**Hand-over note: folding inspection quadcopter**

I visited a specialist drone maker that sells through dealers. Grid operators, roofers and solar-farm crews want one aircraft that a single person can carry to the site. The maker needs a folding quadcopter with a three-axis stabilised camera, 1,500 a year.

- **Mass:** 7 kg at take-off with the rated 3 kg payload, in which the camera counts; 4.3 kg ready to fly with the camera alone.
- **Flight:** 45 minutes' hover with the camera. Dealers' chargers and flight planning assume 22.8 V packs and 435 W in hover. Packs are swapped without tools.
- **Transport:** folded, with propellers, battery and camera fitted, it must go into a case of 400 x 440 x 470 mm inside.
- **Camera:** looks from straight down to 15° above the horizon, and comes off by hand.
- **Other payloads:** bolt on with four M4 at 36 x 94 mm and hang up to 200 mm below their bolts.
- **Parachute:** its four keyhole feet slide onto 6 mm heads with 4 mm necks, 62.6 x 25 mm apart, on top. It opens with 5 g.
- **Site:** IP54, air up to 45 °C, full sun, landings at 1 m/s on hard ground. It must watch for obstacles ahead, behind and to both sides, and see the ground.
- **Repair:** a dealer changes a propeller blade or a leg at the counter with hand tools.
- **Cost:** at most €3,500 ex works, for a dealer price near €9,000.

They assemble in-house and have some lathes, mills and printers. Around them are the usual suppliers: foundries, sheet-metal and composite shops, spring makers, moulders, forges, rubber firms, board assemblers and anodisers.

# The design

## What a flight asks

At 7 kg each rotor carries 17 N in hover. I size for 35 N, about twice that, for gusts. The battery must hold 435 W x 0.75 h = 326 Wh. A parachute opening at 5 g pulls over 340 N, and a hard landing may come down on the skids alone.

## Large propellers in a small case

| Choice | Option | Against the brief's limits | Result |
|---|---|---|---|
| Propeller | 380 mm | About 530 W, 37 minutes | Loses |
| | 470 mm | About 437 W, 45 minutes | Chosen |
| Fold | Sideways, all arms at one height | Hinges 224 mm apart; pods that meet end to end leave 83 mm of arm, pods side by side add 114 mm of width | Loses |
| | Downward | Rear pods end 8 mm off the floor, beside the skids | Loses |
| | Sideways, at two heights | Under 400 mm wide | Chosen |
| Battery | From above or below | Parachute and antenna are above, payload below | Loses |
| | From the rear | Balances the camera in the nose | Chosen |
| Frame | Milled aluminium | About an hour's milling, perhaps €60 | Loses on cost |
| | Moulded nylon | A €40,000 mould over 4,500 frames is €9 each | Chosen |

Hover power: 4.75 kg on four 470 mm discs needs 244 W ideally. At 60% efficiency that is 407 W, plus 30 W for electronics.

The motors stand 535 mm apart across and 490 mm along. The rear arms lie 74 mm below the front ones. The front arms fold back over, and the rear arms forward under, through 111°. The folded motors stand 154 mm from the centre line. A laid-back blade adds at most 21 + 24 mm, so the width stays under 2 x 199 mm.

## A fold that stays shut under thrust

Full thrust at the hinge gives 35 N x 0.22 m = 7.7 N m, less 0.7 N m for the arm's own weight. The hinge pin guides the arm, and its friction holds it when folded. A union nut on an M34 x 1.5 thread pulls two metal butt faces together. At 4 N m by hand and a friction of 0.1 it gives about 1.1 kN, which I estimate holds to 8.6 N m. At 0.15 it would hold only about 6, and an arm that works loose in a gust can bring the aircraft down. So a strap wrench that slips at 6 N m comes with the aircraft and draws up every nut before flight, for about 9 N m. A ball plunger clicks into 24 flutes, so that the nut can't run off.

The carbon tube is 21 x 19 mm. Its bending at the inner end is 35 N x 204 mm / 300 mm³ = 24 MPa. Notches at its ends set each motor's lean, 5° in front and 3° behind, which helps yaw.

## Torque on each axis

| Axis | Needs, N m | Has, N m |
|---|---|---|
| Rotor, hover with 3 kg | 0.40 (estimate) | 0.45 rated, 0.9 peak |
| Arm fold | 7.0 | 9 with the wrench at a friction of 0.15, where a hand gives only about 6 |
| Gimbal pitch | 0.002 | 0.005 rated |
| Gimbal roll and yaw | Under 0.01 | 0.025 rated |

A 340 rpm/V motor gives 0.028 N m/A, so its peak takes 32 A, and four take about 130 A. Battery plug and manager are rated for that. Each rotor runs direct on two 686 bearings, and its thrust goes into a lip in the motor base.

The gimbal figures assume a 0.12 kg camera brought to 100°/s in 0.05 s, with the aircraft level. In tilted flight the yaw motor must also hold the roll motor behind its axis, and that torque is still to be worked out. Pitch runs from 90° down to 20° up. Four hollow dampers of 1.6 N/mm under 0.28 kg give 24 Hz. A quarter-turn socket with a sprung pin releases the camera and carries its contacts.

## Where the loads meet

Moulded spar halves clamp the arm roots in pairs and bolt to the centre frame. The parachute studs stand on metal pillars, which lead the pull through the tray into the frame's inserts at the front spar, so the shell carries none of it.

The payload hangs from a 3 mm plate on four pillars, amid the rotors. Its underside is 227 mm above the ground.

The legs splay 25.5° to skids 290 mm apart. A 1 m/s landing puts an estimated 53 N m on each leg's root. Four M4 of grade 12.9 at 6 kN, on a boss with a 3.05 mm lift-off lever, hold 24 kN x 3.05 mm = 73 N m. Their heads share a 1 mm washer of hard steel. Both legs' screws go into one aluminium bridge, so these moments meet in metal.

## Rain out, heat out

A foam bead seals the shells' lapped seam. Battery opening, rear roots, pod caps and camera back have foam seals, and the drains of the hull and the rear pods have mesh filters. Cooling air enters seven nose slots, passes a fan and a finned sink in a closed duct, and leaves through the chin. The radio heats the same sink through two risers. Each motor controller presses on its die-cast pod cap, in the rotor's wash.

## Pieces and processes

| Pieces | Material | Process and what it asks |
|---|---|---|
| Centre frame, spar halves, pods, grips | PA6-GF30 | Moulded; draft, hollow bosses |
| Shells, nose mask | PC-ABS | Moulded; mostly 1.5 mm walls |
| Roof panel, lenses | PC | Moulded |
| Battery halves | PC-ABS V0 | Moulded, one tool for both |
| Blades | PA6-GF30 | Moulded, gated at the lug |
| Arm roots, plugs, lock sleeves, leg sockets, motor bases | Aluminium 6061-T6 | Turned, anodised |
| Propeller hubs, leg bridge | Aluminium 6061-T6 | Milled from flat bar |
| Pod caps, hub plates, yaw arm, yoke, camera case | Aluminium A380 | Die-cast; the gimbal's pivot seats are reamed |
| Tray, payload and ground plates, stereo bar | Aluminium 5052-H32 | Laser-cut, some bent |
| Heat sink | Aluminium 6063-T6 | Extruded, sawn, milled |
| Mount studs, blade bushes | Stainless 303 | Turned |
| Air scoop | EPDM | Moulded |

Bought in are the carbon tubes, leg washers, motor sets, gimbal motors, bearings, cells, camera, computer, radio and sensors. Two stereo cameras and a radar look ahead, three radars to the sides and back, and one unit looks down.

## Leads through the hinges

With the controllers in the pods, only two 2.8 mm power leads and a 1.6 mm signal lead pass each hinge, plus a 1.1 mm coax in front. They run through its middle, in bushes of 9.8 mm bore, and a coil in and behind the root gives slack for folding. On the power board each arm's plus is a socket and its minus a pin, so they can't be swapped.

## Building and repairing it

Spars and arms go on the frame first, then power board, fan, sink and stereo bar. The lower shell, leg sockets and payload plate follow, then the tray, antenna deck and upper shell. Legs, gimbal, propellers and battery come last. Each leg socket gets its washer before its key pin, which would bar the way.

A leg comes off by its collar, and a blade once two M3 screws and the top plate are off. The battery leaves when both latches are pinched. Arms take longer, since their leads end inside the hull.

## Check against the brief

- **7 kg with 3 kg payload:** missed, 7.50 kg. Payload must stay at 2.5 kg to keep within 7 kg. Thrust is still 140 / 74 = 1.9 times the weight.
- **4.3 kg with camera:** missed, 4.75 kg. Metal folds and leg roots cost mass. To meet both limits, about 0.5 kg must come off the whole aircraft before release, since these parts weigh only about 0.4 kg together.
- **45 minutes:** not shown, and with no reserve. Six 3.8 V, 14.4 Ah cells hold 328 Wh; 328 / 435 = 45 minutes, if 435 W proves true and the pack is run flat, or 36 with a 20% reserve. Cells of 14 Ah in the same size would give 44, and thicker ones would fill the room for swelling. Whether the 45 minutes must leave a reserve, the buyer has to say.
- **435 W:** to be tested. The estimate of 437 W leaves nothing in hand, and its 60% efficiency is a guess. At 4.3 kg the same sum gives about 380 W and 52 minutes, so the excess mass must come off first.
- **22.8 V, battery swap without tools:** met, 6 x 3.8 V = 22.8 V, with two latches pinched by hand.
- **Case:** met, 357 x under 400 x 424 mm. At 4.75 kg plus the case, one person can carry it.
- **Camera range and removal:** met, 90° down to 20° up, by hand.
- **Payload bolts and depth:** met, 36 x 94 mm and 227 mm.
- **Parachute:** spacing and heads met, 62.6 x 25 mm with 6 mm heads on 4 mm necks; the 368 N pull is to be tested.
- **IP54:** to be tested.
- **45 °C and sun:** to be tested. Standing in the sun, the radio may reach 85 °C. Its maker must state what it stands; if that is less, the sink or fan must grow.
- **Landing at 1 m/s:** to be tested. With 4.5 kN per screw the leg root would hold 55 N m, only 4% more than it needs. If it opens, the aircraft may tip with its rotors turning, so its screws are grade 12.9 on a shared steel washer: at 6 kN each they hold 73 N m, 38% more than the 53. Bare heads would press the aluminium with 6 kN / 24 mm² = 250 MPa, close to its yield; the washer spreads each over about 44 mm², for 140 MPa. Each screw has some 5 mm of full thread in the bridge, which the test must prove at 6 kN.
- **Obstacles and ground:** all directions have sensors; detection is to be tested.
- **Blade and leg repair:** met, two M3 screws for a blade and one collar for a leg.
- **€3,500:** not costed. All pieces and the assembly have to be priced before release. The moulded frame, the shared battery tool and die-cast gimbal pieces serve it.
- **1,500 a year:** the moulds and castings are chosen for it. Whether the maker's own lathes can turn 6,000 each of arm roots, plugs and lock sleeves, or a supplier must, isn't settled.

## Still too heavy

The model that follows still carries the 0.5 kg that must come off. Which pieces can shed it, and stay strong enough, has to be worked out. Release waits for that, for the buyer's word on the reserve, for tests of the folds and leg roots, and for the costing and the other tests and open points listed above.

design.py (build123d, millimetres) builds the pieces and their assembly, and ends with product, the parts list, where each made piece names the folder of its shop programs. Its other words: bodies: what moves as one, the first standing still; joins: how the copies of a body hold; joints: a tree, each at 0 in the pose drawn; after: joints that move first; holds_by: the pair that keeps a setting, or hand, or load; stops: copies that meet at the end of a range; followers: pushed along until they touch; cables: drawn only; order: each copy with the way it comes from, and how far; show: about six seconds of the product at work; comes_out: pulls right out; limbs: a latch, tab or flap that bends as part of its piece; carries: the load of its use; yearly: how many are made in a year; spec: the ratings, loads, sizes and flows of such a product; drives: what moves each axis; tools: tool points with their payload; balances: it walks, flies, swims or balances; tolerances: datums, sizes and fits that matter, by piece. Part 1 of 6:

FILE: design.py
"""Folding industrial inspection quadcopter of the 7 kg class, with a three-axis gimbal camera. The nose points to -y."""

import math
from functools import cache

from build123d import *


DRAFT, SHUT_OFF = 1.0, 3.0  # of walls, and of openings in a rim
COVE, ROOT_COVE = 0.8, 0.4  # the mouldings' inside corners: half a wall between walls, a quarter at the roots of ribs
GLUE = 0.1  # bond line
SEAM_FOAM, SEAM_GAP = 0.8, 0.55  # the gaskets between shells and under lids, free and squeezed
MESH_D, MESH_THICK = 6, 0.2  # the splash filters over the drains
PIN_GRIP = 0.02
M2_CLEAR, M3_CLEAR, M4_CLEAR, INSERT_HOLE, INSERT_LENGTH = 2.2, 3.4, 4.3, 4.0, 5.0
PILOT, TAPPING_CLEAR = 1.8, 2.5  # for thread-forming screws 2.2
BELLY_HOLE, CHIN_HOLE = 3.6, 4.5  # wide enough for the shrinkage of the long lower shell

# ---- Layout. A place along an arm is measured from where its axis meets the middle plane.
ARM_SWEEP, ARM_START, ARM_LENGTH = 34.5, 61, 324.5
FRONT_ARM_Z, REAR_ARM_Z = 330, 256
FRONT_LEAN, REAR_LEAN = 5, 3  # of each motor about its arm, which helps yaw
FOLD = 111
SKID_X, SKID_Y, SKID_LENGTH, LEG_SPLAY = 145, 21, 274, 25.5
GIMBAL_Y, PITCH_Z = -157, 195

# ---- Shells. Side lines are (y, z, radius); terraces are (x, how far the side line is set in there).
WALL = 1.5
NOSE_Y, TAIL_Y, REAR_RIM_Z, CROWN_Z, DECK_Z = -195.5, 128, 272, 409, 353
RIM = [(-200, FRONT_ARM_Z, 43), (-46, FRONT_ARM_Z, 44), (6, 301, 50), (58, REAR_RIM_Z, 50), (TAIL_Y - 4, REAR_RIM_Z, 50), (TAIL_Y, REAR_RIM_Z, 46)]  # y, z, half width
SIDE_DRAFT, TAIL_DRAFT = 1.5, 3.5
BACK_LINE = [(-255, 230), (170, 230), (170, DECK_Z), (72, DECK_Z, 30), (-28, CROWN_Z, 24), (-100, CROWN_Z, 30), (-167, 378, 14)]
BACK_TERRACES = [(30.5, 0), (35.5, 4), (39.5, 4.5), (42.5, 10), (52, 25)]
CHIN_Z, BELLY_Z = 281, 236
BELLY_LINE = [(NOSE_Y - 2.7, 420), (NOSE_Y + 0.3, 320), (-181, CHIN_Z, 6), (-100, CHIN_Z, 16), (-55, BELLY_Z, 18), (112, BELLY_Z, 14), (170, 294), (170, 420)]
BELLY_TERRACES, CHIN_ROUNDING = [(24, 0), (33, 2), (40, 5), (45, 9), (52, 18)], 2.6
HUMP_LINE = [(-181.4, 360), (-70, 360), (-70, 406.5), (-136, 411.5, 9)]
HUMP_TERRACES = [(13, 0), (16, 0.7), (17.8, 2.5), (25, 17)]
DIMPLE_X, DIMPLE_Y, DIMPLE_Z, DIMPLE_D = 19.5, -100, 407.6, 2  # beside the hump's rear corners
PLINTH_Z, PLINTH_FOOT_Z = 416, 346
PLINTH_TOP = [(0, -85, 2), (23, -73, 2), (20.5, 1, 5), (11, 8, 8)]
PLINTH_FOOT = [(0, -99.5, 2), (41, -78, 2), (37.5, 83, 5), (20.5, 96, 8)]
HAUNCH_FOOT_Z, HAUNCH_TOP_Z = 277, 333
HAUNCH_FOOT = [(20, 28), (67, 96, 2), (68.5, 108, 3), (48, 126, 3), (20, 126)]
HAUNCH_TOP = [(16, 38), (41, 74, 2), (48.5, 119, 3), (45, 122, 3), (16, 122)]
FAIRING_START, FAIRING_END, FAIRING_START_R, FAIRING_END_R, FAIRING_BLEND = 28, 86.5, 33.5, 20.7, 6
TAB_HALF, TAB_TOP_Z, TAB_END = 21.5, 280.5, 86
SLEEVE_R, SLEEVE_END = 19.2, 83
EYE_X, EYE_Z, EYE_BACK_Y = 36.5, 327.5, -170
EYE = [(23, 320), (31, 312, 3), (42.5, 312, 3), (47, 317, 3), (47.4, FRONT_ARM_Z), (47.1, 336, 3), (43, 340, 3), (30, 340, 3), (23, 333)]  # x, z round a stereo lens
MASK_THICK, BROW_LOW, BROW_HIGH, LENS_CONE_D, LENS_D = 3.5, 321, 331, 17.5, 8
VENT_COUNT, VENT_PITCH, VENT_WIDTH, VENT_LOW, VENT_HIGH = 7, 6.6, 1.8, 295, 317
EXHAUST_Y, EXHAUST_LENGTH, DUCT_MOUTH, FOAM_WIDE, FOAM_HIGH, FOAM_BITE = -118, 16, (30, 18), 6, 4, 1.2
PAYLOAD_Y, PAYLOAD_PLUG = -139.5, (12, 6, 4.5)  # the gimbal's connector in the chin
BAY_HALF, BAY_LIP_Z, BAY_NOTCH_HALF, BAY_TOP_Z = 35, 342.9, 23, 347  # the battery's opening, with a notch for its runners
BAY_SEAL_HALF, BAY_SEAL_THICK, BAY_SEAL_BITE, BAY_DAM_Y, ROOT_SEAL_AT, ROOT_SEAL_THICK, FOAM_GRIP = 44.5, 3, 0.6, 113, 76, 4, 0.8
LAP_THICK, LAP_HIGH = 0.5, 1.5  # the lip on the lower shell's rim
ARCH_D, ARCH_Z, ARCH_END_Y = 13, 279, -174
TAIL_SCREW_X, TAIL_SCREW_Z = 40.5, 326
BELLY_SCREWS, BELLY_SCREW_Z = [(x, y) for y in (47, 104) for x in (-16, 16)], 256
HARD_POINTS, HARD_POINT_HOLE, PAYLOAD_PILLAR, PAYLOAD_PILLAR_STUD, ACCESSORY_Y = (58, 94), 7.2, 35, 6, -24  # M3, evenly about the rotors' middle
PAYLOAD_PLATE, PAYLOAD_WAIST, PAYLOAD_WINDOW, PAYLOAD_BOLTS, CLINCH_HOLE = (70, 110, 3), (39, 80), (27, 74), (36, HARD_POINTS[1]), 5.4  # waisted between the legs, with M4 nuts
BELLY_DRAINS, CHIN_DRAINS, DRAIN_D = [(0, y) for y in (-45, 20, 70, 103)], [(x, -172) for x in (-12, 12)], 2
DOWN_EYE_Y, DOWN_EYE_PITCH = 92, 11  # behind the payload
LOCATOR_YS = (-150, -22, 50)  # the ribs that line the shells up
ROOF_TOP_Z, OVAL_Y, OVAL_LONG, OVAL_SHORT = 424, -28, 24, 16
STUD_X, STUD_YS, STUD_D, STUD_HIGH, FITTING_TOP_Z = 31.3, (-74, -49), 6, 6, 412
STUD_SHOULDER, STUD_BOSS, STUD_SEAL, STUD_SEAL_FITTED, LIGHT_WAY = 4.2, 7.6, 1, 0.8, 2.4
FITTING_FOOT = [(23.8, -74), (36, -90, 2), (43.2, -84, 2), (43.2, -50, 2), (36, -38, 2), (23.8, -40, 2)]
FITTING_TOP = [(27, -75), (30, -79, 2), (36, -78.5, 2), (37, -52, 2), (34.5, -44, 2), (27, -44.5, 2)]
FITTING_FOOT_Z, STROBE_X, STROBE_LAMP_X, STROBE_YS = 399, 35.6, 37.4, (-74, -50)

FRAME_WALL, FRAME_HALF, FRAME_TOP_Z, FRAME_FLOOR_Z, FRAME_STEP_Z = 1.8, 38.3, 347, 272, 287.5
FRAME_FRONT_Y, FRAME_STEP_Y, FRAME_REAR_Y, FRAME_COVE, FAN_CHEEK = -167, -65, 119.2, 1, 1.5
KEEL_Z, WELL_HALF, WELL_KNEE, PAD_THICK = 259, 15, 12, 2.5
BRIDGE_HALF, BRIDGE_WIDE, BRIDGE_TOP_Z, BRIDGE_SLOT, BRIDGE_SLOT_Z = 34.8, 22, 273.5, (26, 7), 266.5
SCREW_BOSS, CORED_BOSS, INSERT_BOSS, BOSS_HOLE = 5, 6.2, 7.4, 7.5
SPAR_OD, SPAR_END, SPAR_EAR, SPAR_EAR_X, SPAR_EAR_YS, SPAR_CUT = 30, 74, 5, 33, (-49, 5), 2
FRAME_LOW_Z, SPAR_SEAT_Z, SADDLE_R, EDGE_R = 313, FRONT_ARM_Z - SPAR_EAR / 2, 10, 2  # the walls rise round the front spar's bosses, with a saddle between them
FRAME_EDGE = [(-200, FRAME_LOW_Z), (-116, FRAME_LOW_Z, EDGE_R), (-114, SPAR_SEAT_Z), (-106, SPAR_SEAT_Z), (-105, FRAME_LOW_Z, SADDLE_R), (-73, FRAME_LOW_Z, SADDLE_R),
              (-61, SPAR_SEAT_Z), (-50, SPAR_SEAT_Z, EDGE_R), (-48, FRAME_TOP_Z), (20, FRAME_TOP_Z), (56, 332), (140, 332)]
TRAY_THICK, TRAY_HALF, TRAY_FRONT_Y, TRAY_REAR_Y, TRAY_BEND_R, TRAY_TAB = 2, 38, -146, 18, 2, 26
TRAY_SCREWS = [(s * x, y) for x, y in ((33, -139), (40.5, 12)) for s in (-1, 1)]
SIDE_TAB_X, SIDE_TAB_YS, RADAR = 33, (-36, -4), (30, 21, 5)
PILLAR, PILLAR_THREAD, GROUND_PLATE_THICK, INERTIAL_UNIT = 40, 9, 1, (24, 24, 9)
DECK_PILLAR, DECK_PILLAR_STUD = 12, 6  # they clamp the ground plate metal to metal, and stay on when the upper shell comes off
SPAR_PILLAR, SPAR_PILLAR_STUD = 14, 10  # they lead a parachute's pull from the tray into the front spar's inserts
SINK_YS, SINK_HALF, SINK_Z, SINK_BASE, SINK_FIN, SINK_FINS, SINK_PITCH, DUCT_HALF = (-164.9, -101), 23, 313, 2.5, 20, 8, 3.6, 15.5
SINK_SCREWS = [(x, y) for y in (-143, -107) for x in (-19.5, 19.5)]
RISER_X, RISER_THICK, RISER_YS, RISER_ROOT_R = 23.5, 3, (-143, -111), 6.5  # the sink's two risers take the radio's heat from the tray
RISER_PAD, RISER_PAD_GAP = (6, RISER_YS[1] - RISER_YS[0], 2), 1.5
RISER_HIGH = FRAME_TOP_Z - RISER_PAD_GAP - SINK_Z
BEAD_HALF = DUCT_HALF + 2  # the beads that close the duct at the sink's ends reach over its side walls
FAN_SIDE, FAN_THICK, FAN_PITCH, FAN_CORNER, FAN_Z = 25, 10, 20, 2, 302
SCOOP_HALF, SCOOP_ZS, SCOOP_WALL, SCOOP_PRESS, FAN_DUCT = 22.6, (289, 318.6), 1.2, 0.3, 22.6
BAR_THICK, BAR_BEND_R, BAR_Y, BAR_FOOT_Z, BAR_SCREWS = 1.5, 1.5, -183, 319, [(x, -162) for x in (-29, 29)]
SOCKET_Y, SOCKET_SCREW_X, SOCKET_FLANGE, GASKET, GASKET_BITE = -44, 21, (44, 24, 1.5), (42, 22, 4), 1
RAIL_X, RAIL_WIDE, RAIL_HIGH, RAIL_FLARE, RAIL_YS, KERB_TOP_Z = 21, 1.4, 2.4, 2, ((-37, 5), (39, 124)), 287
MOUTH_LONG, MOUTH_DROP, CATCH_WINDOW, SILL_DEEP = 8.5, 0.9, 6.3, 2.5
POWER_BOARD, POWER_BOARD_Y, POWER_BOARD_Z, POWER_SCREWS = (76, 66), -28, 267, [(x, 28.5) for x in (-33.5, 33.5)]
FLIGHT_BOARD, FLIGHT_BOARD_Y, FLIGHT_HOLES, FLIGHT_POST = (50, 50), -14, (43, 43), 4
BOARD_THICK, M2_WASHER, M3_WASHER, M3_CLOSE = 1.6, 0.3, 0.5, 3.2
RADIO, RADIO_Y, RADIO_HOLES = (44, 34, 7), -108, (38, 28)

# ---- Where the leads meet the boards, on each board's parts side
PORT_HIGH, MAIN_WIRE_HOLE, ARM_WIRE_HOLE = 4.3, 4.4, 2.5
BULLET_D, BULLET_BODY, BULLET_LONG, BULLET_TAIL, BOOT_WALL = 3.5, 4.5, 8.5, 2.5, 0.5
BATTERY_PADS, BATTERY_DATA = [(x, -16.5) for x in (-9.5, 9.5)], (0, -16.5)
ARM_PADS = [[(side * u, 27.5 * end) for u in (4, 11.5)] for end in (-1, 1) for side in (1, -1)]  # plus and minus of each arm
POWER_PORTS = {"flight": (-33, -1.5), "computer": (23, -28), "gimbal": (-25, -28), "accessory": (33, -1.5), "down": (16, 3), "arm 3": (22, 28), "arm 4": (-22, 28)}
FLIGHT_PORTS = {"arm 1": (-14, -20.5), "power": (0, -20.5), "arm 2": (14, -20.5), "strobe 1": (-20.5, -10), "radar 2": (-20.5, 0), "computer": (-20.5, 11),
                "strobe 2": (20.5, -10), "radar 3": (20.5, 0), "radar 1": (20.5, 11), "receiver": (-11, 20.5), "radar 4": (0, 20.5), "inertial": (11, 20.5)}
SUPPLY_PADS, SIGNAL_PORT, PHASE_PADS = [(-20, y) for y in (-4, 4)], (6, 20), [(-1, y) for y in (-10.5, -1.5, 7.5)]
COAX_WAY, COAX_WAY_D = (5, -22), 3

PACK_Z, PACK_HALF, PACK_HIGH, PACK_FRONT_Y, PACK_NECK_Y, PACK_REAR_Y, HEAD_HALF = 310.2, 33.5, 32, -36, 131.5, 148, 42.5
PACK_WALL, PACK_LIP_THICK, PACK_LIP_HIGH, RUNNER_X, RUNNER_HIGH, DAM_Y = 1.2, 0.5, 0.8, 20, 4.4, 83
PACK_CORNER, PACK_DRAFT = 1.5 * PACK_WALL, 0.6
LEAD_IN, LEAD_IN_ANGLE, OVERTRAVEL, PACK_VENT, PACK_VENT_Y = 3, 30, 0.5, 3, -27
CELL, CELL_COUNT, CELL_FRONT_Y, CELL_TAB, TAB_REACH = (9.4, 164, 60.2), 6, -25, 6.6, 4
CUSHION, CELL_PAD = 2, 1  # three cushions and the side gaps let the stack swell 10%
END_PAD, REAR_PAD, REAR_PAD_Z, PACK_RIB, PACK_RIB_XS, PACK_RIB_LOW = (60, 54), (60, 8.5, 20), 10, 0.9, (-21, -10.5, 0, 10.5, 21), 8  # what holds the stack lengthwise
PLUG_WIDE, PLUG_HIGH, GAUGE_WIDE, GAUGE_HIGH = 30, 10, 30, 8
LATCH_ROOT_Y, LATCH_END_Y, LATCH_WIDE, LATCH_LEAF, LATCH_BARB, LATCH_CRANK_Y, LATCH_CRANK, LATCH_SWING = 100, 144, 32, 2, 1.2, 126.6, 4.4, 4.3

# ---- Arm folds
TUBE_OD, TUBE_ID, TUBE_START, TUBE_END = 21, 19, 121, 280.5
ROOT_START, ROOT_SPIGOT, ROOT_BORE, ROOT_NECK, ROOT_HEAD, PEG_AT, PEG_D = 44, 26, 24, 28, 84, 62, 4
ROOT_HOLLOW_D, ROOT_HOLLOW_START, ROOT_HOLE_D, ROOT_HOLE_R, ROOT_HOLE_ANGLES = 29, 86, 6.5, 9.8, (96, 140, 220, 264)  # they lighten the head
ARM_THREAD, THREAD_PITCH, THREAD_END = 34, 1.5, 95  # M34 x 1.5 on the root's head
HINGE_AT, HINGE_OFF, KNUCKLE_D, KNUCKLE_R, KNUCKLE_DEEP, TONGUE, HINGE_PIN, HINGE_PIN_LENGTH = 105, 10.3, 31.4, 4.0, 7.9, 7, 4, 16
KNUCKLE_PLAY, FORK_PLAY, KNUCKLE_CUTTER_R, WIRE_WAY = 0.2, 0.1, 3.0, 11
PLUG_SHOULDER, PLUG_STEP, PLUG_END, PLUG_BORE = 115.5, 124.5, 146, 17
PLUG_POCKET, PLUG_POCKET_R, PLUG_POCKET_ARC = 12, 7, (100, 260)  # it leaves only the rim of the butt face to bear
KEY, KEY_PLAY, KEY_DEEP, KEY_PIN_LENGTH = 2, 0.05, 3, 4  # the keys and notches that clock each bonded tube
SEAL_AT, SEAL_FLOOR, SEAL_GROOVE, SEAL_D, SEAL_LAND = 119.2, 19.2, 2, 19, 21.6  # a greased O-ring 19 x 1.5 on the plug's neck, squeezed 20% in the collar
LOCK_SLEEVE_OD, LOCK_SLEEVE_BAND, LOCK_SLEEVE_BAND_LONG, LOCK_SLEEVE_LAND, LOCK_SLEEVE_FLANGE, LOCK_SLEEVE_MOUTH = 34, 36.2, 9, 31.5, 2, 22.5
GRIP_PEGS, GRIP_PEG_R, GRIP_PEG_D = 3, 13.7, 2.5  # they key the collar to its sleeve
DETENT_AT, DETENT_FACE, FLUTES, FLUTE_D, FLUTE_DEEP = 101.5, 15.34, 24, 3, 0.4
DETENT_THREAD, DETENT_LONG, DETENT_BALL, DETENT_STROKE = 4, 9, 2.5, 0.8  # the M4 ball plunger
ARM_COLLAR_START, ARM_COLLAR_END, ARM_COLLAR_D, COLLAR_TRAVEL = 88, 125, 40.5, 60
COLLAR_RECESS_D, COLLAR_RECESS_DEEP = 24.6, 3
TAKE_UP = 1.5  # how far a collar can go on past its seat
COLLAR_GROOVES = [16, 42, 60, 72, 84]  # degrees from the top, mirrored all round

# ---- Pods and motors, from the arm's axis
POD_R, POD_LOW, POD_HIGH, POD_WALL, POD_DECK, POD_DECK_THICK, POD_SPIGOT = 28.5, -14, 20, 1.5, 16, 2.5, 24
POD_SCREW_R, ESC_D, ESC_Z, LED_X = 22.5, 52, -8.6, 23.5
CAP_LOW, HOUSING_LOW, STUB_X, STUB_END, STUB_TOP_D, STUB_END_D, STUB_SPIGOT = -17, -29.5, 9, -123, 19.5, 12.5, 15.5
STUB_SHIFT, STUB_SEAT, STUB_BORE, CORE_DRAFT = 2.2, 10, 12.4, 3
HEAT_PAD, HEAT_PAD_AT, HEAT_PAD_GAP = (8, 23, 1.5), (-9.5, -1.5), 1.2  # under the controller's high-side switches, on a pedestal of the cap
HOUSING_BACK, POD_DRAIN, LAMP_PIN_R = -3.5, 2.5, 1.2
LAMP = [(20, -7.5), (29, -6.5, 2.5), (29, 6.5, 2.5), (20, 7.5)]
MOTOR_TOP, MOTOR_D, MOTOR_CIRCLE, MOTOR_WIRE_X, MOTOR_WIRE_D, PHASE_WIRE = 37, 55, 30, -16, 7.5, 2
LIMITER_D, LIMITER_GRIP = 4.5, 0.08  # the steel sleeves in the deck that the motor's screws clamp
BASE_D, BASE_TOP, BASE_PILOT, BASE_LOW, BEARING_TUBE, BEARING_TOP, TUBE_TOP = 42, 20, 16, 14.5, 17, 31.2, 32
BEARING_BORE, BEARING_OD, BEARING_WIDE, BEARING_LIP, BEARING_GRIP = 6, 13, 5, 11.4, 0.006  # 686
STATOR_D, STATOR_LOW, STATOR_HIGH, SLOTS, MAGNETS, AIR_GAP = 48, 22.3, 8, 24, 28, 0.3
RING_LOW, RING_TOP, RING_ID, BELL_UNDER, BELL_BOSS, BELL_SKIRT = 20.8, 32.5, 52.6, 35.4, 22, 50
BELL_SLOTS, BELL_SLOT_HIGH, BELL_SLOT_D, BELL_SLOT_R = 8, 3, 16, 30.5  # each slot is a scallop 14 wide
SHAFT_LOW, SHAFT_TOP, CLIP_GROOVE, CLIP_THICK = 12.5, 39.5, 4, 0.7
SHAFT_PLAY, SHAFT_COLLAR, SHAFT_COLLAR_TOP = 0.02, 7.6, 32  # the shaft slides into the inner rings with retaining compound, so that no press force crosses the balls

# ---- Propellers, from the motor's top
PIVOT_R, PIVOT_D, HUB_WIDE, HUB_FOOT, HUB_TOP, HUB_SCREW_R, HUB_SEAT, PLATE_THICK, PLATE_PAD = 21, 5, 14, 4.5, 10.5, 7, 4, 2.1, 0.5
LUG_HALF, LUG_END, LUG_PLAY, BLADE_EDGE, BLADE_CAMBER, BLADE_SWING = 7.5, 8, 0.2, 0.8, 0.045, 90
PIVOT_HOLE, WASHER_BORE, WASHER_D, WASHER_THICK, WAVE_D, WAVE_THICK, WAVE_GAP = 3.2, 5.3, 10, 0.5, 10, 0.25, 0.7  # M3 screw, M5 washers
LUG_LOW, LUG_TOP = HUB_FOOT + WASHER_THICK, HUB_TOP - WAVE_GAP
LUG_Z, LUG_THICK = (LUG_LOW + LUG_TOP) / 2, LUG_TOP - LUG_LOW
# Sections: radius, leading y z, trailing y z, thickness, and the edges' thickness where the lug blends in. The blade's mass lies near the lug's plane: 31 MPa at full speed.
BLADE_ROOT = [(PIVOT_R + LUG_END, LUG_HALF, LUG_Z, -LUG_HALF, LUG_Z, LUG_THICK, LUG_THICK), (34, 8.6, 7.9, -9.2, 7, 4.9, 3.2), (40, 9.5, 8.5, -12, 5.1, 4.9, 1.8),
              (47, 10.1, 8.9, -16.5, 2.3, 4.7, 1), (53.5, 10.3, 8.9, -24.3, -3.9, 4.2)]
BLADE = [BLADE_ROOT[-1], (70, 10.2, 8.8, -23.7, -2.3, 3.7), (95, 9.9, 8.5, -22.3, -0.2, 2.9), (120, 9.5, 8.2, -20.2, 1.4, 2.5), (150, 9, 7.8, -17.7, 2.6, 2.2),
         (180, 8.3, 7.4, -15.2, 3.5, 1.9), (205, 7.7, 7, -13.2, 4.1, 1.6), (222, 7.1, 6.7, -11.7, 4.3, 1.4)]
BLADE_TIP = [BLADE[-1], (229, 5.8, 6.4, -11, 4.3, 1.3), (233, 2.8, 5.9, -10.4, 4.2, 1.2), (235, -2.5, 5.2, -9.8, 4.2, 1.1)]

# ---- Landing gear, along the leg from the skid's axis
LEG_OD, LEG_ID, SKID_OD, SKID_ID, FOOT_D, FOOT_LONG, FOOT_END = 18, 16, 17, 15, 29, 25, 5
TEE_HALF, TEE_HIGH, TEE_END_D, TEE_BELLY, TEE_SPIGOT, TEE_BORE = 18, 24, 19.4, 20.8, 22, 9.4
LEG_COLLAR_START, LEG_COLLAR_END, LEG_COLLAR_D, LEG_THREAD = 213, 178, 36, 30  # M30 x 1.5
LEG_SEAT, LEG_PAD, LEG_BORE, LEG_SOCKET_OD, LEG_SOCKET_STEP, LEG_KEY_AT, LEG_KEY, LEG_BOLTS = 202, 276, 21, 24, 220, 226, 3, (10.4, 8.4)
LEG_FLANGE, LEG_CONE, LEG_TUBE_END, LEG_PLUG_END = 27.6, 184.5, 179.5, 155
LEG_SOCKET_FLOOR, LEG_BOSS, LEG_BOSS_HOLE, LEG_BOSS_RELIEF, LEG_SCREW = 3, 21, 21.25, (8.5, 0.3), 4  # the boss passes the frame's pad and seats on the bridge
LEG_FAIRING_R, LEG_FAIRING_TOP = (16.8, 18.6), 267
LEG_WASHER = (20.6, 1)  # shared by a socket's four screws

# ---- Gimbal
DAMPER_X, DAMPER_Y, DAMPER_D, DAMPER_NECK, DAMPER_LOW, DAMPER_HIGH, EYELET_D, EYELET_THICK = 36.5, 34, 9, 5.5, 250, 256, 10.5, 2.5
BRACKET_THICK, BRACKET_SCREWS = 2.5, [(x, GIMBAL_Y + y) for y in (-6, 6) for x in (-20, 20)]
CRADLE_Z, CRADLE_D, CRADLE_THICK, CRADLE_RIM = 269, 28, 3, 5.4
BAYONET_D, BAYONET_LUG_D, BAYONET_LUGS, BAYONET_PLAY, BAYONET_TURN, HEAD_BORE = 13, 17.5, (8, 6), 0.15, 90, 9.5  # unequal lugs, so that it enters one way only
BAYONET_RING, BAYONET_GROOVE, BAYONET_RAMP = 23, (11.5, 13.4, 1.05), (2.8, 0.6)  # the O-ring that draws the socket tight, its groove's radii and depth, and the lugs' lead-in
CONTACT_D, CONTACT_LEAD_X, CONTACT_PEG_R, CONTACT_PEG_ANGLE, CONTACT_PEGS = 24, 10.5, 12, 135, (2.2, 1.6)  # unequal pegs
PAD_SEAT_D, PAD_KEY, CONTACT_RINGS, LAND_WIDE, LAND_ARC = 10.5, 2.5, (1.7, 3, 4.3), 1.1, 110
CAMERA_PLUG = (1.8, 3.2, 6)  # the largest of the harness's plugs
LOCK_THREAD, LOCK_LONG, LOCK_PIN, LOCK_HOLE, LOCK_DEEP, LOCK_STROKE = 4, 5, 2, 2.1, 3, 3  # the M4 index plunger that locks the twist socket
HEAD_THICK, GIMBAL_MOTOR_D, GIMBAL_MOTOR_LONG, GIMBAL_CIRCLE, GIMBAL_BORE = 4, 24.5, 11, 18, 5
PAD, ROLL_Y, YAW_ARM_WIDE, YAW_ARM_THICK, WIRE_GROOVE = 4.5, -98, 12, 5.5, 4.4
YOKE_PAD, YOKE_HALF_HIGH = 2.4, 6
YOKE_WAY, LINER_WALL, YAW_LINER, YOKE_LINER, CAMERA_LEAD, MOTOR_LEAD = 7, 0.3, 2.5, 2, 1.6, 1.1  # the leads and their nylon liners
IDLER_BORE, IDLER_SHOULDER, IDLER_D, AXLE_BORE, HUB_CORE, HUB_SEAT_D, HUB_SLIT = 10, 12.8, 19, 8.4, 18.2, 19.03, (32.2, 34.7, 6, 13)  # bearing 6800
PITCH_HUB_D, PITCH_HUB_IN, PITCH_HUB_OUT, PITCH_MOTOR_D, PITCH_MOTOR_LONG, PITCH_SHAFT = 23, 28.5, 36.4, 20, 5, 6
PITCH_SEAT_D, PITCH_SEAT_X, COVER_SEAT_DEEP, PITCH_KEY, PITCH_COLLAR, PITCH_DOG, AXLE_HEAD = 20.03, 29.5, 1, (2, 2, 10.8), 9, (3, 1), (11.6, 0.5)  # the key's width, height over the axis and reach
CAMERA_HALF, CAMERA_LOW, CAMERA_HIGH, CAMERA_CORNER, CAMERA_FRONT, CAMERA_NOSE, CAMERA_REAR, CAMERA_WALL = 24.5, -23, 20.5, 9, -28, -19, 26, 1.5
CAMERA_FACE, CAMERA_GLASS, CAMERA_BOSS, FINS, FIN_PITCH, FIN_HIGH, FIN_YS = 17.5, 24, 27.7, 10, 3.7, 2.8, (-13, 24)
CAMERA_SCREWS = [(x, z) for z in (-18, 16) for x in (-19, 19)]
MODULE_SCREWS, MODULE_SEAT_Y, MODULE_BODY, MODULE_FLANGE, BEZEL_D = [(-7, 15.6), (7, 15.6), (0, -15.6)], -6, 12, 2, 27.6

PITCH_AXIS = Pos(0, GIMBAL_Y, PITCH_Z)
TRAY_TOP_Z = FRAME_TOP_Z + TRAY_THICK
FAN_FRONT_Y = FRAME_FRONT_Y + 2 - FAN_THICK
GROUND_PLATE_Z = TRAY_TOP_Z + PILLAR
DECK_PILLAR_TOP_Z = GROUND_PLATE_Z + GROUND_PLATE_THICK + DECK_PILLAR
STUDS = [(x, y) for y in STUD_YS for x in (-STUD_X, STUD_X)]
PACK_TOP = PACK_HIGH + RUNNER_HIGH
CATCH_Y = TAIL_Y - WALL - (BAY_TOP_Z + LATCH_BARB - REAR_RIM_Z) * math.tan(math.radians(TAIL_DRAFT)) - 0.05
CUSHION_XS = [k * (CUSHION + 2 * CELL[0] + 3 * GLUE) for k in (-1, 0, 1)]
CELL_XS = sorted({round(x + way * (CUSHION / 2 + GLUE + CELL[0] / 2), 3) for x in CUSHION_XS for way in (-1, 1)})
PILLAR_TOP_Z = POWER_BOARD_Z - BOARD_THICK
PLATE_TOP_Z = PILLAR_TOP_Z - PAYLOAD_PILLAR
DAMPERS = [(x, GIMBAL_Y + y) for y in (-DAMPER_Y, DAMPER_Y) for x in (-DAMPER_X, DAMPER_X)]
HEAD_SEAT_Z, YAW_TOP_Z = CRADLE_Z - 1.9, CRADLE_Z - HEAD_THICK
YAW_LOW_Z = YAW_TOP_Z - GIMBAL_MOTOR_LONG
ROLL_FRONT_Y = ROLL_Y - GIMBAL_MOTOR_LONG
CAMERA_BACK_THICK, CAMERA_GASKET = 3, (0.5, 1.9)  # the gasket's edges, in from the case's section


# ======== Sketch and feature helpers

def slope(degrees):
    return math.tan(math.radians(degrees))


def polar(radius, degrees):
    return radius * math.cos(math.radians(degrees)), radius * math.sin(math.radians(degrees))


def ring_of(radius, count, first=0):
    return [polar(radius, first + 360 * k / count) for k in range(count)]


def grid(size, y=0):
    """The four corners of a hole pattern."""
    return [(i * size[0] / 2, y + j * size[1] / 2) for j in (-1, 1) for i in (-1, 1)]


def level(z):
    return Plane.XY.offset(z)


def across(y):
    """The plane at y, with x and z as its sketch axes."""
    return Plane.XZ.offset(-y)


def outline(plane, corners):
    """A sketch through corners (u, v) or (u, v, radius)."""
    with BuildSketch(plane) as sketch:
        Polygon(*[c[:2] for c in corners], align=None)
        for u, v, radius in (c for c in corners if len(c) > 2 and c[2]):
            fillet(sketch.vertices().sort_by_distance((u, v, 0))[0], radius)
    return sketch.sketch


def disc(plane, d, at=(0, 0)):
    with BuildSketch(plane) as sketch, Locations(at):
        Circle(d / 2)
    return sketch.sketch


def rectangle(u0, u1, v0, v1, radius=0):
    return [(u0, v0, radius), (u1, v0, radius), (u1, v1, radius), (u0, v1, radius)]


def both_sides(half):
    """A symmetric outline from its corners at u >= 0."""
    return [*half, *[(-c[0], *c[1:]) for c in half[::-1] if c[0]]]


def inset(corners, by, shrink=None):
    """An anticlockwise outline with its edges moved in by one amount, or by one each; its radii follow by shrink."""
    count = len(corners)
    amounts = by if isinstance(by, list) else [by] * count
    shrink = by if shrink is None else shrink
    ways = [Vector(b[0] - a[0], b[1] - a[1]).normalized() for a, b in zip(corners, [*corners[1:], corners[0]])]
    moved = []
    for k, corner in enumerate(corners):
        a, b = ways[k - 1], ways[k]
        turn = a.cross(b).Z
        shift = (b * amounts[k - 1] - a * amounts[k]) / turn
        radius = max(corner[2] - math.copysign(1, turn) * shrink, 0.5) if len(corner) > 2 and corner[2] else 0
        moved.append((corner[0] + shift.X, corner[1] + shift.Y, radius))
    return moved


def lofted(*sections):
    """A straight-sided solid through sections (plane, corners)."""
    with BuildPart() as solid:
        loft([outline(*section) for section in sections], ruled=True)
    return solid.part


def block(x0, x1, y0, y1, z0, z1):
    return Solid.make_box(x1 - x0, y1 - y0, z1 - z0, Plane((x0, y0, z0)))


def tapered(corners, z0, z1, draft=DRAFT):
    """An outline at z0, drawn to z1 with draft."""
    return lofted((level(z0), corners), (level(z1), inset(corners, abs(z1 - z0) * slope(draft))))


def post(at, z0, z1, d, draft=DRAFT):
    """A boss or core pin that stands on z0 and is d across at its free end z1."""
    plane = Plane((*at, z0), z_dir=(0, 0, z1 - z0))
    return Solid.make_cone(d / 2 + abs(z1 - z0) * slope(draft), d / 2, abs(z1 - z0), plane)


def rod(start, way, d, length):
    return Solid.make_cylinder(d / 2, length, Plane(start, z_dir=way))


def bore(at, z0, z1, d):
    return rod((*at, z0), (0, 0, z1 - z0), d, abs(z1 - z0))


def turned(profile):
    """A solid about z from corners (radius, z)."""
    with BuildPart() as solid:
        revolve(outline(Plane.XZ, profile), Axis.Z)
    return solid.part


def side_prism(corners, half=200):
    """An outline in y and z, drawn out along x."""
    with BuildPart() as solid:
        extrude(outline(Plane.YZ, corners), half, both=True)
    return solid.part


def strut(path, wide, draft=3):
    """A cast or moulded bar in the plane y = 0 through stations (x, underside z, height), narrower on top."""
    return lofted(*[(Plane.YZ.offset(x), both_sides([(wide / 2, z), (wide / 2 - high * slope(draft), z + high, 0.7)])) for x, z, high in path])


def creases(part, where=None, way=1, least=40):
    """The edges at which a part's faces meet in an inside (1) or outside (-1) corner of more than least degrees; where picks them by their middles."""
    sides, found = {}, ShapeList()
    for face in part.faces():
        for edge in face.edges():
            sides.setdefault(edge, []).append(face)
    for edge, faces in sides.items():
        if len(faces) == 2 and (where is None or where(edge @ 0.5)):
            first, second = (face.normal_at(edge @ 0.5) for face in faces)
            if first.get_angle(second) > least and way * first.cross(edge % 0.5).dot(second) > 0:
                found.append(edge)
    return found.sort_by(SortBy.LENGTH, reverse=True)


def eased(solid, radius, where=None, least=40):
    """A solid with its edges rounded; as a room, it leaves no sharp inside corner in the wall round it."""
    with BuildPart() as body:
        add(solid)
        if radius:
            fillet(creases(body.part, where, -1, least), radius)
    return body.part


def around(at, places, reach):
    return any(math.dist((at.X, at.Y), place) < reach for place in places)


def cove(wall, radius=COVE):
    """The radius at the edges of a shell's room; the shell's own edges stay crisp."""
    return radius if wall == WALL else 0


def blunt(corners, radius):
    """An outline with no corner sharper than radius."""
    return [(u, v, max([radius, *rest])) for u, v, *rest in corners]


def facing(origin, z_dir, x_dir):
    return Plane(origin, x_dir, z_dir).location


# ======== Places

class Arm:
    """One arm. side: the sign of x; end: the sign of y; hand: 1 where it folds anticlockwise and its rotor turns clockwise."""

    def __init__(self, number, side, end):
        self.number, self.side, self.end, self.hand = number, side, end, -side * end
        self.lean = FRONT_LEAN if end < 0 else REAR_LEAN
        self.tube = f"{'Front' if end < 0 else 'Rear'} {'left' if side < 0 else 'right'} arm tube"
        self.base = Pos(0, end * ARM_START, FRONT_ARM_Z if end < 0 else REAR_ARM_Z) * Rot(0, 0, 90 - side * (90 - end * ARM_SWEEP))
        self.axis = self.base * facing((0, 0, 0), (1, 0, 0), (0, self.hand, 0))  # z along the arm, x toward the fold
        self.pod = self.base * Pos(ARM_LENGTH, 0, 0) * Rot(-self.hand * self.lean, 0, 0)
        self.hub = self.pod * Pos(0, 0, MOTOR_TOP) * Rot(0, 0, 90)
        self.pivots = [self.hub * Rot(0, 0, turn) * Pos(PIVOT_R, 0, 0) for turn in (0, 180)]


ARMS = [Arm(k + 1, side, end) for k, (side, end) in enumerate(((-1, -1), (1, -1), (-1, 1), (1, 1)))]
FRONT_ARMS, REAR_ARMS = ARMS[:2], ARMS[2:]
PIVOTS = [pivot for arm in ARMS for pivot in arm.pivots]
SPARS = [Pos(0, -ARM_START, FRONT_ARM_Z), Pos(0, ARM_START, REAR_ARM_Z) * Rot(180, 0, 0)]
SPAR_EARS = [(x, y) for y in SPAR_EAR_YS for x in (-SPAR_EAR_X, SPAR_EAR_X)]
SPAR_SOCKETS = [Rot(0, 0, 90 - side * (90 + ARM_SWEEP)) * Rot(0, 90, 0) for side in (-1, 1)]
LEGS = [Pos(side * SKID_X, SKID_Y, FOOT_D / 2) * Rot(0, -side * LEG_SPLAY, 0) for side in (-1, 1)]
SKID_ENDS = [leg * Rot(-90 * end, 0, 0) for leg in LEGS for end in (-1, 1)]
LEG_SCREWS = grid(LEG_BOLTS)
MOTOR_SCREWS = ring_of(MOTOR_CIRCLE / 2, 4, 45)
POD_SCREWS = ring_of(POD_SCREW_R, 4, 45)
PHASE_WAYS = ring_of(1.5, 3, 240)
LAMP_PADS = [(LED_X + x, y) for x, y in ring_of(LAMP_PIN_R, 3, 60)]
GIMBAL_SCREWS = ring_of(GIMBAL_CIRCLE / 2, 4, 45)
POWER_PILLARS = [(x, y - POWER_BOARD_Y) for x, y in grid(HARD_POINTS)[:2]]


# ======== Fuselage skin

def rim_at(y):
    """Height and half width of the shells' seam."""
    a, b = next(((a, b) for a, b in zip(RIM, RIM[1:]) if y <= b[0]), RIM[-2:])
    share = (y - a[0]) / (b[0] - a[0])
    return a[1] + share * (b[1] - a[1]), a[2] + share * (b[2] - a[2])


def beyond_rim(side, lift=0):
    """All that lies above (1) or below (-1) the seam, or a line lifted off it."""
    kinks = [RIM[1][:2], RIM[3][:2]]
    return side_prism([(-400, FRONT_ARM_Z), *kinks, (400, REAR_RIM_Z), (400, 300 + side * 300), (-400, 300 + side * 300)]).moved(Pos(0, 0, lift))


def girth(side, wall):
    """The side and tail walls, which lean in from the seam."""
    sections = []
    for y, z, half in RIM:
        tail = y > TAIL_Y - 5
        right = [Vector(half - wall - d * slope(SIDE_DRAFT), y - tail * (wall + d * slope(TAIL_DRAFT)), z + side * d) for d in (-4 - 2 * wall, 160)]
        sections.append(Wire.make_polygon([*right, *[Vector(-p.X, p.Y, p.Z) for p in right[::-1]]]))
    return Solid.make_loft(sections, ruled=True)


def terraced(line, terraces, wall, weights=None):
    """A side line carried across the body, set in by steps toward both sides."""
    weights = weights or [1] * len(line)
    steps = [(x - wall / 2, inset(line, [drop * w + wall * (1 + (w - 1) * 0.2 * bool(drop)) for w in weights], wall)) for x, drop in terraces]
    return lofted(*[(Plane.YZ.offset(-x), c) for x, c in steps[::-1]], *[(Plane.YZ.offset(x), c) for x, c in steps])


def eye_barrel(wall, past=0):
    """The barrel behind the right stereo lens; it fades into the side."""
    front = inset(EYE, wall)
    back = [(x - 5.5, *rest) for x, *rest in front]
    return lofted((across(NOSE_Y - past), front), (across(EYE_BACK_Y - 7), front), (across(EYE_BACK_Y - wall), back))


def with_mirror(solid):
    return [solid, solid.mirror(Plane.YZ)]


def fairing_profile(wall):
    return [(0, FAIRING_START - wall), (FAIRING_START_R - 0.8 * wall, FAIRING_START - wall), (FAIRING_END_R - 0.8 * wall, FAIRING_END - wall - 0.6, cove(wall)), (0, FAIRING_END - wall + 2.6)]


def fairing(side, wall):
    """The cone round the right front root, blended into the side wall above (1) or below (-1) the seam."""
    x = rim_at(-ARM_START)[1] - wall - 0.6
    flank = Plane((x, -ARM_START, FRONT_ARM_Z), (0, 1, 0), (1, 0, side * slope(SIDE_DRAFT)))
    with BuildPart() as cone:
        extrude(outline(flank, rectangle(-74, 22, -38, 38)), -3)
        add(turned(fairing_profile(wall)).moved(ARMS[1].axis * Rot(0, 0, 180)))
        wall_face = cone.faces().filter_by(flank).sort_by(Axis.X)[-1]
        fillet(wall_face.inner_wires()[0].edges(), FAIRING_BLEND + wall)
    return cone.part


def bay_opening():
    return [tapered(rectangle(-half, half, TAIL_Y - 10, 260), top, REAR_RIM_Z - 4, -SHUT_OFF) for half, top in ((BAY_HALF, BAY_LIP_Z), (BAY_NOTCH_HALF, BAY_TOP_Z))]


def laps(gap=0):
    """The lips on the lower shell's rim, or with gap the rebates that take them in the upper shell's. They shield the gasket and line the shells up.."""
    def on_side(y):
        z, half = rim_at(y)
        return Vector(half - WALL, y, z)

    def on_cone(along, way):
        (_, start), (r0, _), (r1, end, _), _ = fairing_profile(WALL)
        return (ARMS[1].axis * Pos(way * (r0 + (r1 - r0) * (along - start) / (end - start)), 0, along)).position

    runs = [(on_side(-168), on_side(-129)), (on_cone(76, -1), on_cone(81, -1)), (on_cone(80, 1), on_cone(36, 1)), (on_side(-45), on_side(5)), (on_side(7), on_side(57))]
    section = rectangle(0.05 - 6 * gap, 0.05 + LAP_THICK + gap, -0.4, LAP_HIGH + 2 * gap)
    lips = []
    for start, end in runs:
        way = (end - start).normalized()
        face = outline(Plane(start - way * 3 * gap, (way.Y, -way.X, 0), (-way.X, -way.Y, 0)), section).face()
        lips += with_mirror(Solid.extrude(face, end - start + way * 6 * gap))
    return lips


@cache
def upper_body(wall=0):
    """The upper shell as a solid, or with wall the room inside it."""
    with BuildPart() as body:
        back = eased(terraced(BACK_LINE, BACK_TERRACES, wall), cove(wall, 2 * COVE), lambda at: abs(at.X) < BACK_TERRACES[2][0] and at.Z > 300 and at.Y < TAIL_Y, 35)
        add(eased(back & girth(1, wall), cove(wall), lambda at: at.Y > TAIL_Y - 15 and at.Z > REAR_RIM_Z))
        hump = eased(terraced(HUMP_LINE, HUMP_TERRACES, wall), 2 * (not wall), lambda at: at.Z > 372 and any(abs(abs(at.X) - x) < 0.01 for x, _ in HUMP_TERRACES[1:3]), 5)
        add(hump - block(-30, 30, -200, -165 + wall, 300, 420))
        plinth = lofted(*[(level(z - wall), blunt(inset(both_sides(plan), wall), 2 * COVE)) for z, plan in ((PLINTH_FOOT_Z, PLINTH_FOOT), (PLINTH_Z, PLINTH_TOP))])
        add(eased(plinth, cove(wall), lambda at: at.Z > CROWN_Z))
        haunch = lofted((level(REAR_RIM_Z - 2 - wall), inset(HAUNCH_FOOT, 1.1 * wall - 0.2)), (level(HAUNCH_FOOT_Z - wall), inset(HAUNCH_FOOT, 1.1 * wall)),
                        (level(HAUNCH_TOP_Z - wall), inset(HAUNCH_TOP, 1.1 * wall)))
        plan = rectangle(30, TAB_END, -TAB_HALF, TAB_HALF, 7)
        foot, knee, top = (z - REAR_ARM_Z for z in (REAR_RIM_Z - 3, TAB_TOP_Z - 3, TAB_TOP_Z))
        tab = lofted((level(foot - wall), inset(plan, wall)), (level(knee - wall / 2), inset(plan, wall + 0.5)), (level(top - wall), inset(plan, 3 + wall / 2)))
        for feature in (haunch, eased(tab, cove(wall), lambda at: at.Z > foot, 30).moved(ARMS[3].base), fairing(1, wall), eye_barrel(wall, 30 * bool(wall))):
            add(with_mirror(feature))
        if not wall:
            fillet(creases(body.part, lambda at: at.Y > PLINTH_FOOT[0][1] and at.Z > PLINTH_FOOT_Z), COVE)
            fillet(creases(body.part, lambda at: rim_at(at.Y)[0] < at.Z and (at.Y < PLINTH_FOOT[0][1] or at.Z < PLINTH_FOOT_Z)), COVE)
    return body.part


def leg_fairing(wall=0):
    low, high = (r - wall for r in LEG_FAIRING_R)
    return turned([(0, LEG_COLLAR_START + TAKE_UP), (low, LEG_COLLAR_START + TAKE_UP), (high, LEG_FAIRING_TOP), (0, LEG_FAIRING_TOP)])


def make_leg_fairing():
    with BuildPart() as cone:
        add(leg_fairing())
        add(leg_fairing(WALL), mode=Mode.SUBTRACT)
    return cone.part


def leg_opening():
    """The fairing's seat in the lower shell."""
    low, high = (r + GLUE for r in LEG_FAIRING_R)
    return turned([(0, LEG_COLLAR_START + TAKE_UP), (low, LEG_COLLAR_START + TAKE_UP), (high, LEG_FAIRING_TOP), (high - 3, LEG_FAIRING_TOP + 6), (0, LEG_FAIRING_TOP + 6)])


def u_shape(radius, high, draft):
    """A round-bottomed channel's section."""
    return [(-radius, -radius, radius - 0.5), (radius, -radius, radius - 0.5), (radius + (high + radius) * slope(draft), high), (-radius - (high + radius) * slope(draft), high)]


def sleeve(wall):
    """The channel round the right rear root, under its tab."""
    with BuildPart() as solid:
        extrude(outline(Plane.YZ.offset(24 + wall), u_shape(SLEEVE_R - wall, 22 + wall, DRAFT)), SLEEVE_END)
        split(bisect_by=Plane((SLEEVE_END - wall, 0, 0), z_dir=(1, 0, -slope(TAIL_DRAFT))), keep=Keep.BOTTOM)
    return eased(solid.part, cove(wall), lambda at: at.X > SLEEVE_END - 6 and at.Z < 20).moved(ARMS[3].base)


def root_notch():
    with BuildPart() as solid:
        extrude(outline(Plane.YZ.offset(SLEEVE_END - 6), u_shape(ROOT_NECK / 2 + 0.3, 24, SHUT_OFF)), 60)
    return solid.part.moved(ARMS[3].base)

@cache
def lower_body(wall=0):
    """The lower shell as a solid, or with wall the room inside it."""
    with BuildPart() as body:
        add(terraced(BELLY_LINE, BELLY_TERRACES, wall, [CHIN_ROUNDING, CHIN_ROUNDING, 1, 1, 1, 1, 1, 1]))
        add(girth(-1, wall), mode=Mode.INTERSECT)
        if cove(wall):
            fillet(creases(body.part, lambda at: at.Z < rim_at(at.Y)[0] - 2, -1), COVE)
        arch = rod((0, ARCH_END_Y + wall, ARCH_Z), (0, -1, slope(3)), ARCH_D + 2 * wall, 20)  # in the chin's front edge
        add(eased(arch, COVE + wall), mode=Mode.SUBTRACT)
        if cove(wall):
            fillet(creases(body.part, lambda at: abs(at.X) < ARCH_D and at.Z < VENT_LOW and at.Y < ARCH_END_Y + 3, -1), COVE)
        for feature in (sleeve(wall), fairing(-1, wall), eye_barrel(wall, 30 * bool(wall))):
            add(with_mirror(feature))
        if not wall:
            fillet(creases(body.part, lambda at: at.Y > 0 and at.Z < REAR_RIM_Z), COVE)
            fillet(creases(body.part, lambda at: at.Y < EYE_BACK_Y and EYE[0][0] + 2 < abs(at.X) < BELLY_TERRACES[2][0] and at.Z < FRONT_ARM_Z), COVE)
    return body.part


def root_opening(arm, length=30):
    return bore((0, 0), ROOT_HEAD - 2, ROOT_HEAD + length, ARM_THREAD + 0.6).moved(arm.axis)


def roof_opening():
    return [(0, -76), (16.5, -67, 2), (15, -14, 4)]


def tail_screw_place(side):
    return Pos(side * TAIL_SCREW_X, TAIL_Y - (TAIL_SCREW_Z - REAR_RIM_Z) * slope(TAIL_DRAFT), TAIL_SCREW_Z) * Rot(TAIL_DRAFT - 90, 0, 0)


@cache
def upper_skin():
    """The upper shell's wall with its openings, down to the lower shell's rim."""
    with BuildPart() as skin:
        add(upper_body())
        add(upper_body(WALL), mode=Mode.SUBTRACT)
        add(beyond_rim(-1), mode=Mode.SUBTRACT)
        add([*bay_opening(), *[root_opening(arm) for arm in ARMS], *laps(0.1)], mode=Mode.SUBTRACT)
    return skin.part


def make_seam_gasket():
    """A foam bead, dispensed on the lower shell's rim from opening to opening."""
    with BuildPart() as gasket:
        add(upper_skin())
        add([beyond_rim(1, SEAM_FOAM), *with_mirror(root_notch()), *with_mirror(head_way())], mode=Mode.SUBTRACT)
    return gasket.part


def make_root_seal():
    """Fills the channel round a rear root's neck, up to the tab's roof.."""
    r, rim, roof = SLEEVE_R - WALL + FOAM_GRIP, REAR_RIM_Z - REAR_ARM_Z, TAB_TOP_Z - REAR_ARM_Z - WALL + FOAM_GRIP
    with BuildPart() as seal:
        with BuildSketch(Plane.YZ.offset(ROOT_SEAL_AT)):
            add(outline(Plane.XY, both_sides([(r, -r, r - 0.5), (r + 0.6, rim), (r + 2, rim), (r + 1.5, roof - 3), (r - 0.5, roof)])))
            Circle(ROOT_NECK / 2 - FOAM_GRIP / 2, mode=Mode.SUBTRACT)
        extrude(amount=ROOT_SEAL_THICK)
    return seal.part


def make_bay_seal():
    """Stuck on the tail wall round the battery's opening, it wipes the pack's sides and shoulders.."""
    side, shoulder, runner, low = PACK_HALF - BAY_SEAL_BITE, PACK_Z + PACK_HIGH - BAY_SEAL_BITE, RUNNER_X + 1, REAR_RIM_Z + SEAM_GAP
    window = both_sides([(side, low - 1), (side, shoulder, PACK_CORNER - BAY_SEAL_BITE), (runner, shoulder), (runner, BAY_TOP_Z + 0.3)])
    with BuildPart() as seal:
        with BuildSketch():
            add(outline(Plane.XY, both_sides([(BAY_SEAL_HALF, low), (BAY_SEAL_HALF, TAIL_SCREW_Z + 5), (PACK_HALF + 5, DECK_Z - 6), (PACK_HALF, DECK_Z - 2)])))
            add(outline(Plane.XY, window), mode=Mode.SUBTRACT)
            with Locations((-TAIL_SCREW_X, TAIL_SCREW_Z), (TAIL_SCREW_X, TAIL_SCREW_Z)):
                Circle(2.5, mode=Mode.SUBTRACT)
        extrude(amount=BAY_SEAL_THICK)
    return seal.part


def make_upper_shell(drilled=True):
    with BuildPart() as shell:
        add(upper_skin())
        add(beyond_rim(-1, SEAM_GAP), mode=Mode.SUBTRACT)
        add(tapered(both_sides(roof_opening()), PLINTH_Z - 3, PLINTH_Z + 1, -3), mode=Mode.SUBTRACT)
        add([post((x, DIMPLE_Y), CROWN_Z + 1, DIMPLE_Z, DIMPLE_D, 5) for x in (-DIMPLE_X, DIMPLE_X)], mode=Mode.SUBTRACT)
        add([post(at, CROWN_Z, DECK_PILLAR_TOP_Z, STUD_BOSS) & upper_body(WALL / 2) for at in STUDS])
        fillet(creases(shell.part, lambda at: around(at, STUDS, STUD_BOSS / 2 + 0.3)), COVE)
        add([post(at, CROWN_Z + 2, DECK_PILLAR_TOP_Z - 1, STUD_SHOULDER + 0.3, 0.6) for at in STUDS], mode=Mode.SUBTRACT)
        add([bore((side * STROBE_LAMP_X, sum(STROBE_YS) / 2), CROWN_Z - 9, CROWN_Z, LIGHT_WAY) for side in (-1, 1)], mode=Mode.SUBTRACT)  # light ways, sealed by the bonded lenses
        if drilled:
            add([bore((0, 0), 1, -WALL - 1, TAPPING_CLEAR).moved(tail_screw_place(side)) for side in (-1, 1)], mode=Mode.SUBTRACT)
    return shell.part


def vent_slots():
    """The air inlets in the chin, drawn forward."""
    xs = [(k - VENT_COUNT // 2) * VENT_PITCH for k in range(VENT_COUNT)]
    slots = [rectangle(x - VENT_WIDTH / 2, x + VENT_WIDTH / 2, VENT_LOW, VENT_HIGH, 0.7) for x in xs]
    return [lofted((across(-182), inset(slot, 0.1)), (across(-197), inset(slot, -0.15))) for slot in slots]


def locator(y, tipped=True):
    """A rib up the right wall, whose tip stands inside the upper shell."""
    z, half = rim_at(y)
    inner, tip = half - WALL - 2.2, half - WALL - 0.35
    top = [(half, z - 0.8), (tip, z - 0.8), (tip - 0.25, z + 3)] if tipped else [(half, z + 3)]
    side = [(inner - (z - BELLY_Z) * slope(2), BELLY_Z), (half, BELLY_Z), *top, (inner, z + 3)]
    with BuildPart() as rib:
        extrude(outline(across(y), side), 2, both=True)
        add(tapered(rectangle(20, 60, y - 0.5, y + 0.5), z + 3, BELLY_Z, -0.5), mode=Mode.INTERSECT)
        add(lower_body(WALL / 2), mode=Mode.INTERSECT)
    return rib.part


def head_way():
    """The room that the right rear root's head needs as the lower shell comes on."""
    rim, half = REAR_RIM_Z - REAR_ARM_Z, ARM_THREAD / 2 + 0.4
    return tapered(rectangle(ROOT_HEAD - 0.3, ROOT_HEAD + 10, -half, half), rim + 1, rim - 3, -SHUT_OFF).moved(ARMS[3].base)


def rear_ledges():
    """They carry the gasket where the upper shell's right tab and haunch overhang the lower shell's wall.."""
    rim = REAR_RIM_Z - REAR_ARM_Z
    under, side = rim - WALL + 0.02, SLEEVE_R + (rim - WALL + SLEEVE_R) * slope(DRAFT) - 0.02
    with BuildPart() as tab:
        add(tapered(rectangle(30, TAB_END, -TAB_HALF, TAB_HALF, 7), rim, rim - WALL, SHUT_OFF))
        extrude(outline(Plane.YZ.offset(37), both_sides([(side - 0.05, under - 2), (side, under, COVE), (side + 1.2, under), (side + 1.2, rim - 1)])), TAB_END - 44)
    return [tab.part.moved(ARMS[3].base) - head_way(), tapered(inset(HAUNCH_FOOT, -0.1), REAR_RIM_Z, REAR_RIM_Z - WALL, SHUT_OFF)]


def make_lower_shell():
    with BuildPart() as shell:
        add(lower_body())
        add([ledge for right in rear_ledges() for ledge in with_mirror(right)])
        add(lower_body(WALL), mode=Mode.SUBTRACT)
        add(beyond_rim(1), mode=Mode.SUBTRACT)
        add([*[leg_opening().moved(leg) for leg in LEGS], *[root_opening(arm) for arm in FRONT_ARMS], *with_mirror(root_notch()), *vent_slots()], mode=Mode.SUBTRACT)
        add([rib for y in LOCATOR_YS for rib in with_mirror(locator(y, False) - beyond_rim(1))])
        fillet(creases(shell.part, lambda at: any(0.3 < abs(at.Y - y) < 1.5 for y in LOCATOR_YS)), ROOT_COVE)
        add([*[tip for y in LOCATOR_YS for tip in with_mirror(locator(y) & beyond_rim(1))], *laps()])
        # Screw wells and seats, exhaust slots, holes for the payload's sockets and pillars, the downward sensor's windows and drains
        add([post(at, BELLY_Z + 1, BELLY_SCREW_Z, 9.2) for at in BELLY_SCREWS])
        fillet(creases(shell.part, lambda at: around(at, BELLY_SCREWS, 6)), COVE)
        add([eased(post(at, BELLY_Z - 1, BELLY_SCREW_Z - 2, 6.4), ROOT_COVE) for at in BELLY_SCREWS], mode=Mode.SUBTRACT)
        add([bore(at, BELLY_Z, BELLY_SCREW_Z, BELLY_HOLE) for at in BELLY_SCREWS], mode=Mode.SUBTRACT)
        add([post(at, CHIN_Z - 1, CHIN_Z + WALL + 1, CHIN_HOLE) for at in BRACKET_SCREWS], mode=Mode.SUBTRACT)
        with BuildSketch(level(CHIN_Z - 1)):
            with Locations((0, EXHAUST_Y)), GridLocations(4.4, 1, 7, 1):
                SlotOverall(EXHAUST_LENGTH, 2.4, rotation=90)
        extrude(amount=WALL + 2, mode=Mode.SUBTRACT)
        for y, z in ((PAYLOAD_Y, CHIN_Z), (ACCESSORY_Y, BELLY_Z)):
            with BuildSketch(level(z - 1)), Locations((0, y)):
                RectangleRounded(PAYLOAD_PLUG[0] + 3 * GLUE, PAYLOAD_PLUG[1] + 3 * GLUE, 1)
            extrude(amount=WALL + 2, mode=Mode.SUBTRACT)
        add([post(at, BELLY_Z - 1, BELLY_Z + 5, HARD_POINT_HOLE) for at in grid(HARD_POINTS)], mode=Mode.SUBTRACT)
        add([bore((k * DOWN_EYE_PITCH, DOWN_EYE_Y), BELLY_Z - 1, BELLY_Z + WALL + 1, 8.4) for k in (-1, 0, 1)], mode=Mode.SUBTRACT)
        add([bore(at, z - 1, z + WALL + 1, DRAIN_D) for z, drains in ((BELLY_Z, BELLY_DRAINS), (CHIN_Z, CHIN_DRAINS)) for at in drains], mode=Mode.SUBTRACT)
    return shell.part


def scoop_body(wall=0):
    """The air scoop as a solid, or with wall the room inside it."""
    plan, back = inset(rectangle(-SCOOP_HALF, SCOOP_HALF, *SCOOP_ZS, 3), wall), FAN_FRONT_Y - GLUE - wall
    return lofted((across(back), inset(plan, 0.25)), (across(NOSE_Y), plan))


def within_chin():
    return side_prism(inset(BELLY_LINE, WALL - SCOOP_PRESS))


def make_air_scoop():
    """Its rubber lip seals round the inlets, so that all that enters goes through the fan and out of the exhaust.."""
    with BuildPart() as scoop:
        add(scoop_body())
        add([scoop_body(SCOOP_WALL), rod((0, FAN_FRONT_Y, FAN_Z - GLUE), (0, -1, 0), FAN_DUCT, 3)], mode=Mode.SUBTRACT)
        add(within_chin(), mode=Mode.INTERSECT)
    return scoop.part


def payload_plate_outline():
    (x, y), (waist, neck) = ([size / 2 for size in sizes[:2]] for sizes in (PAYLOAD_PLATE, PAYLOAD_WAIST))
    return both_sides([(x, -y, 5), (x, -neck, 5), (waist, -neck, 4), (waist, neck, 4), (x, neck, 5), (x, y, 5)])


def payload_plate_window():
    x, y = (size / 2 for size in PAYLOAD_WINDOW)
    return rectangle(-x, x, -y, y, 6)
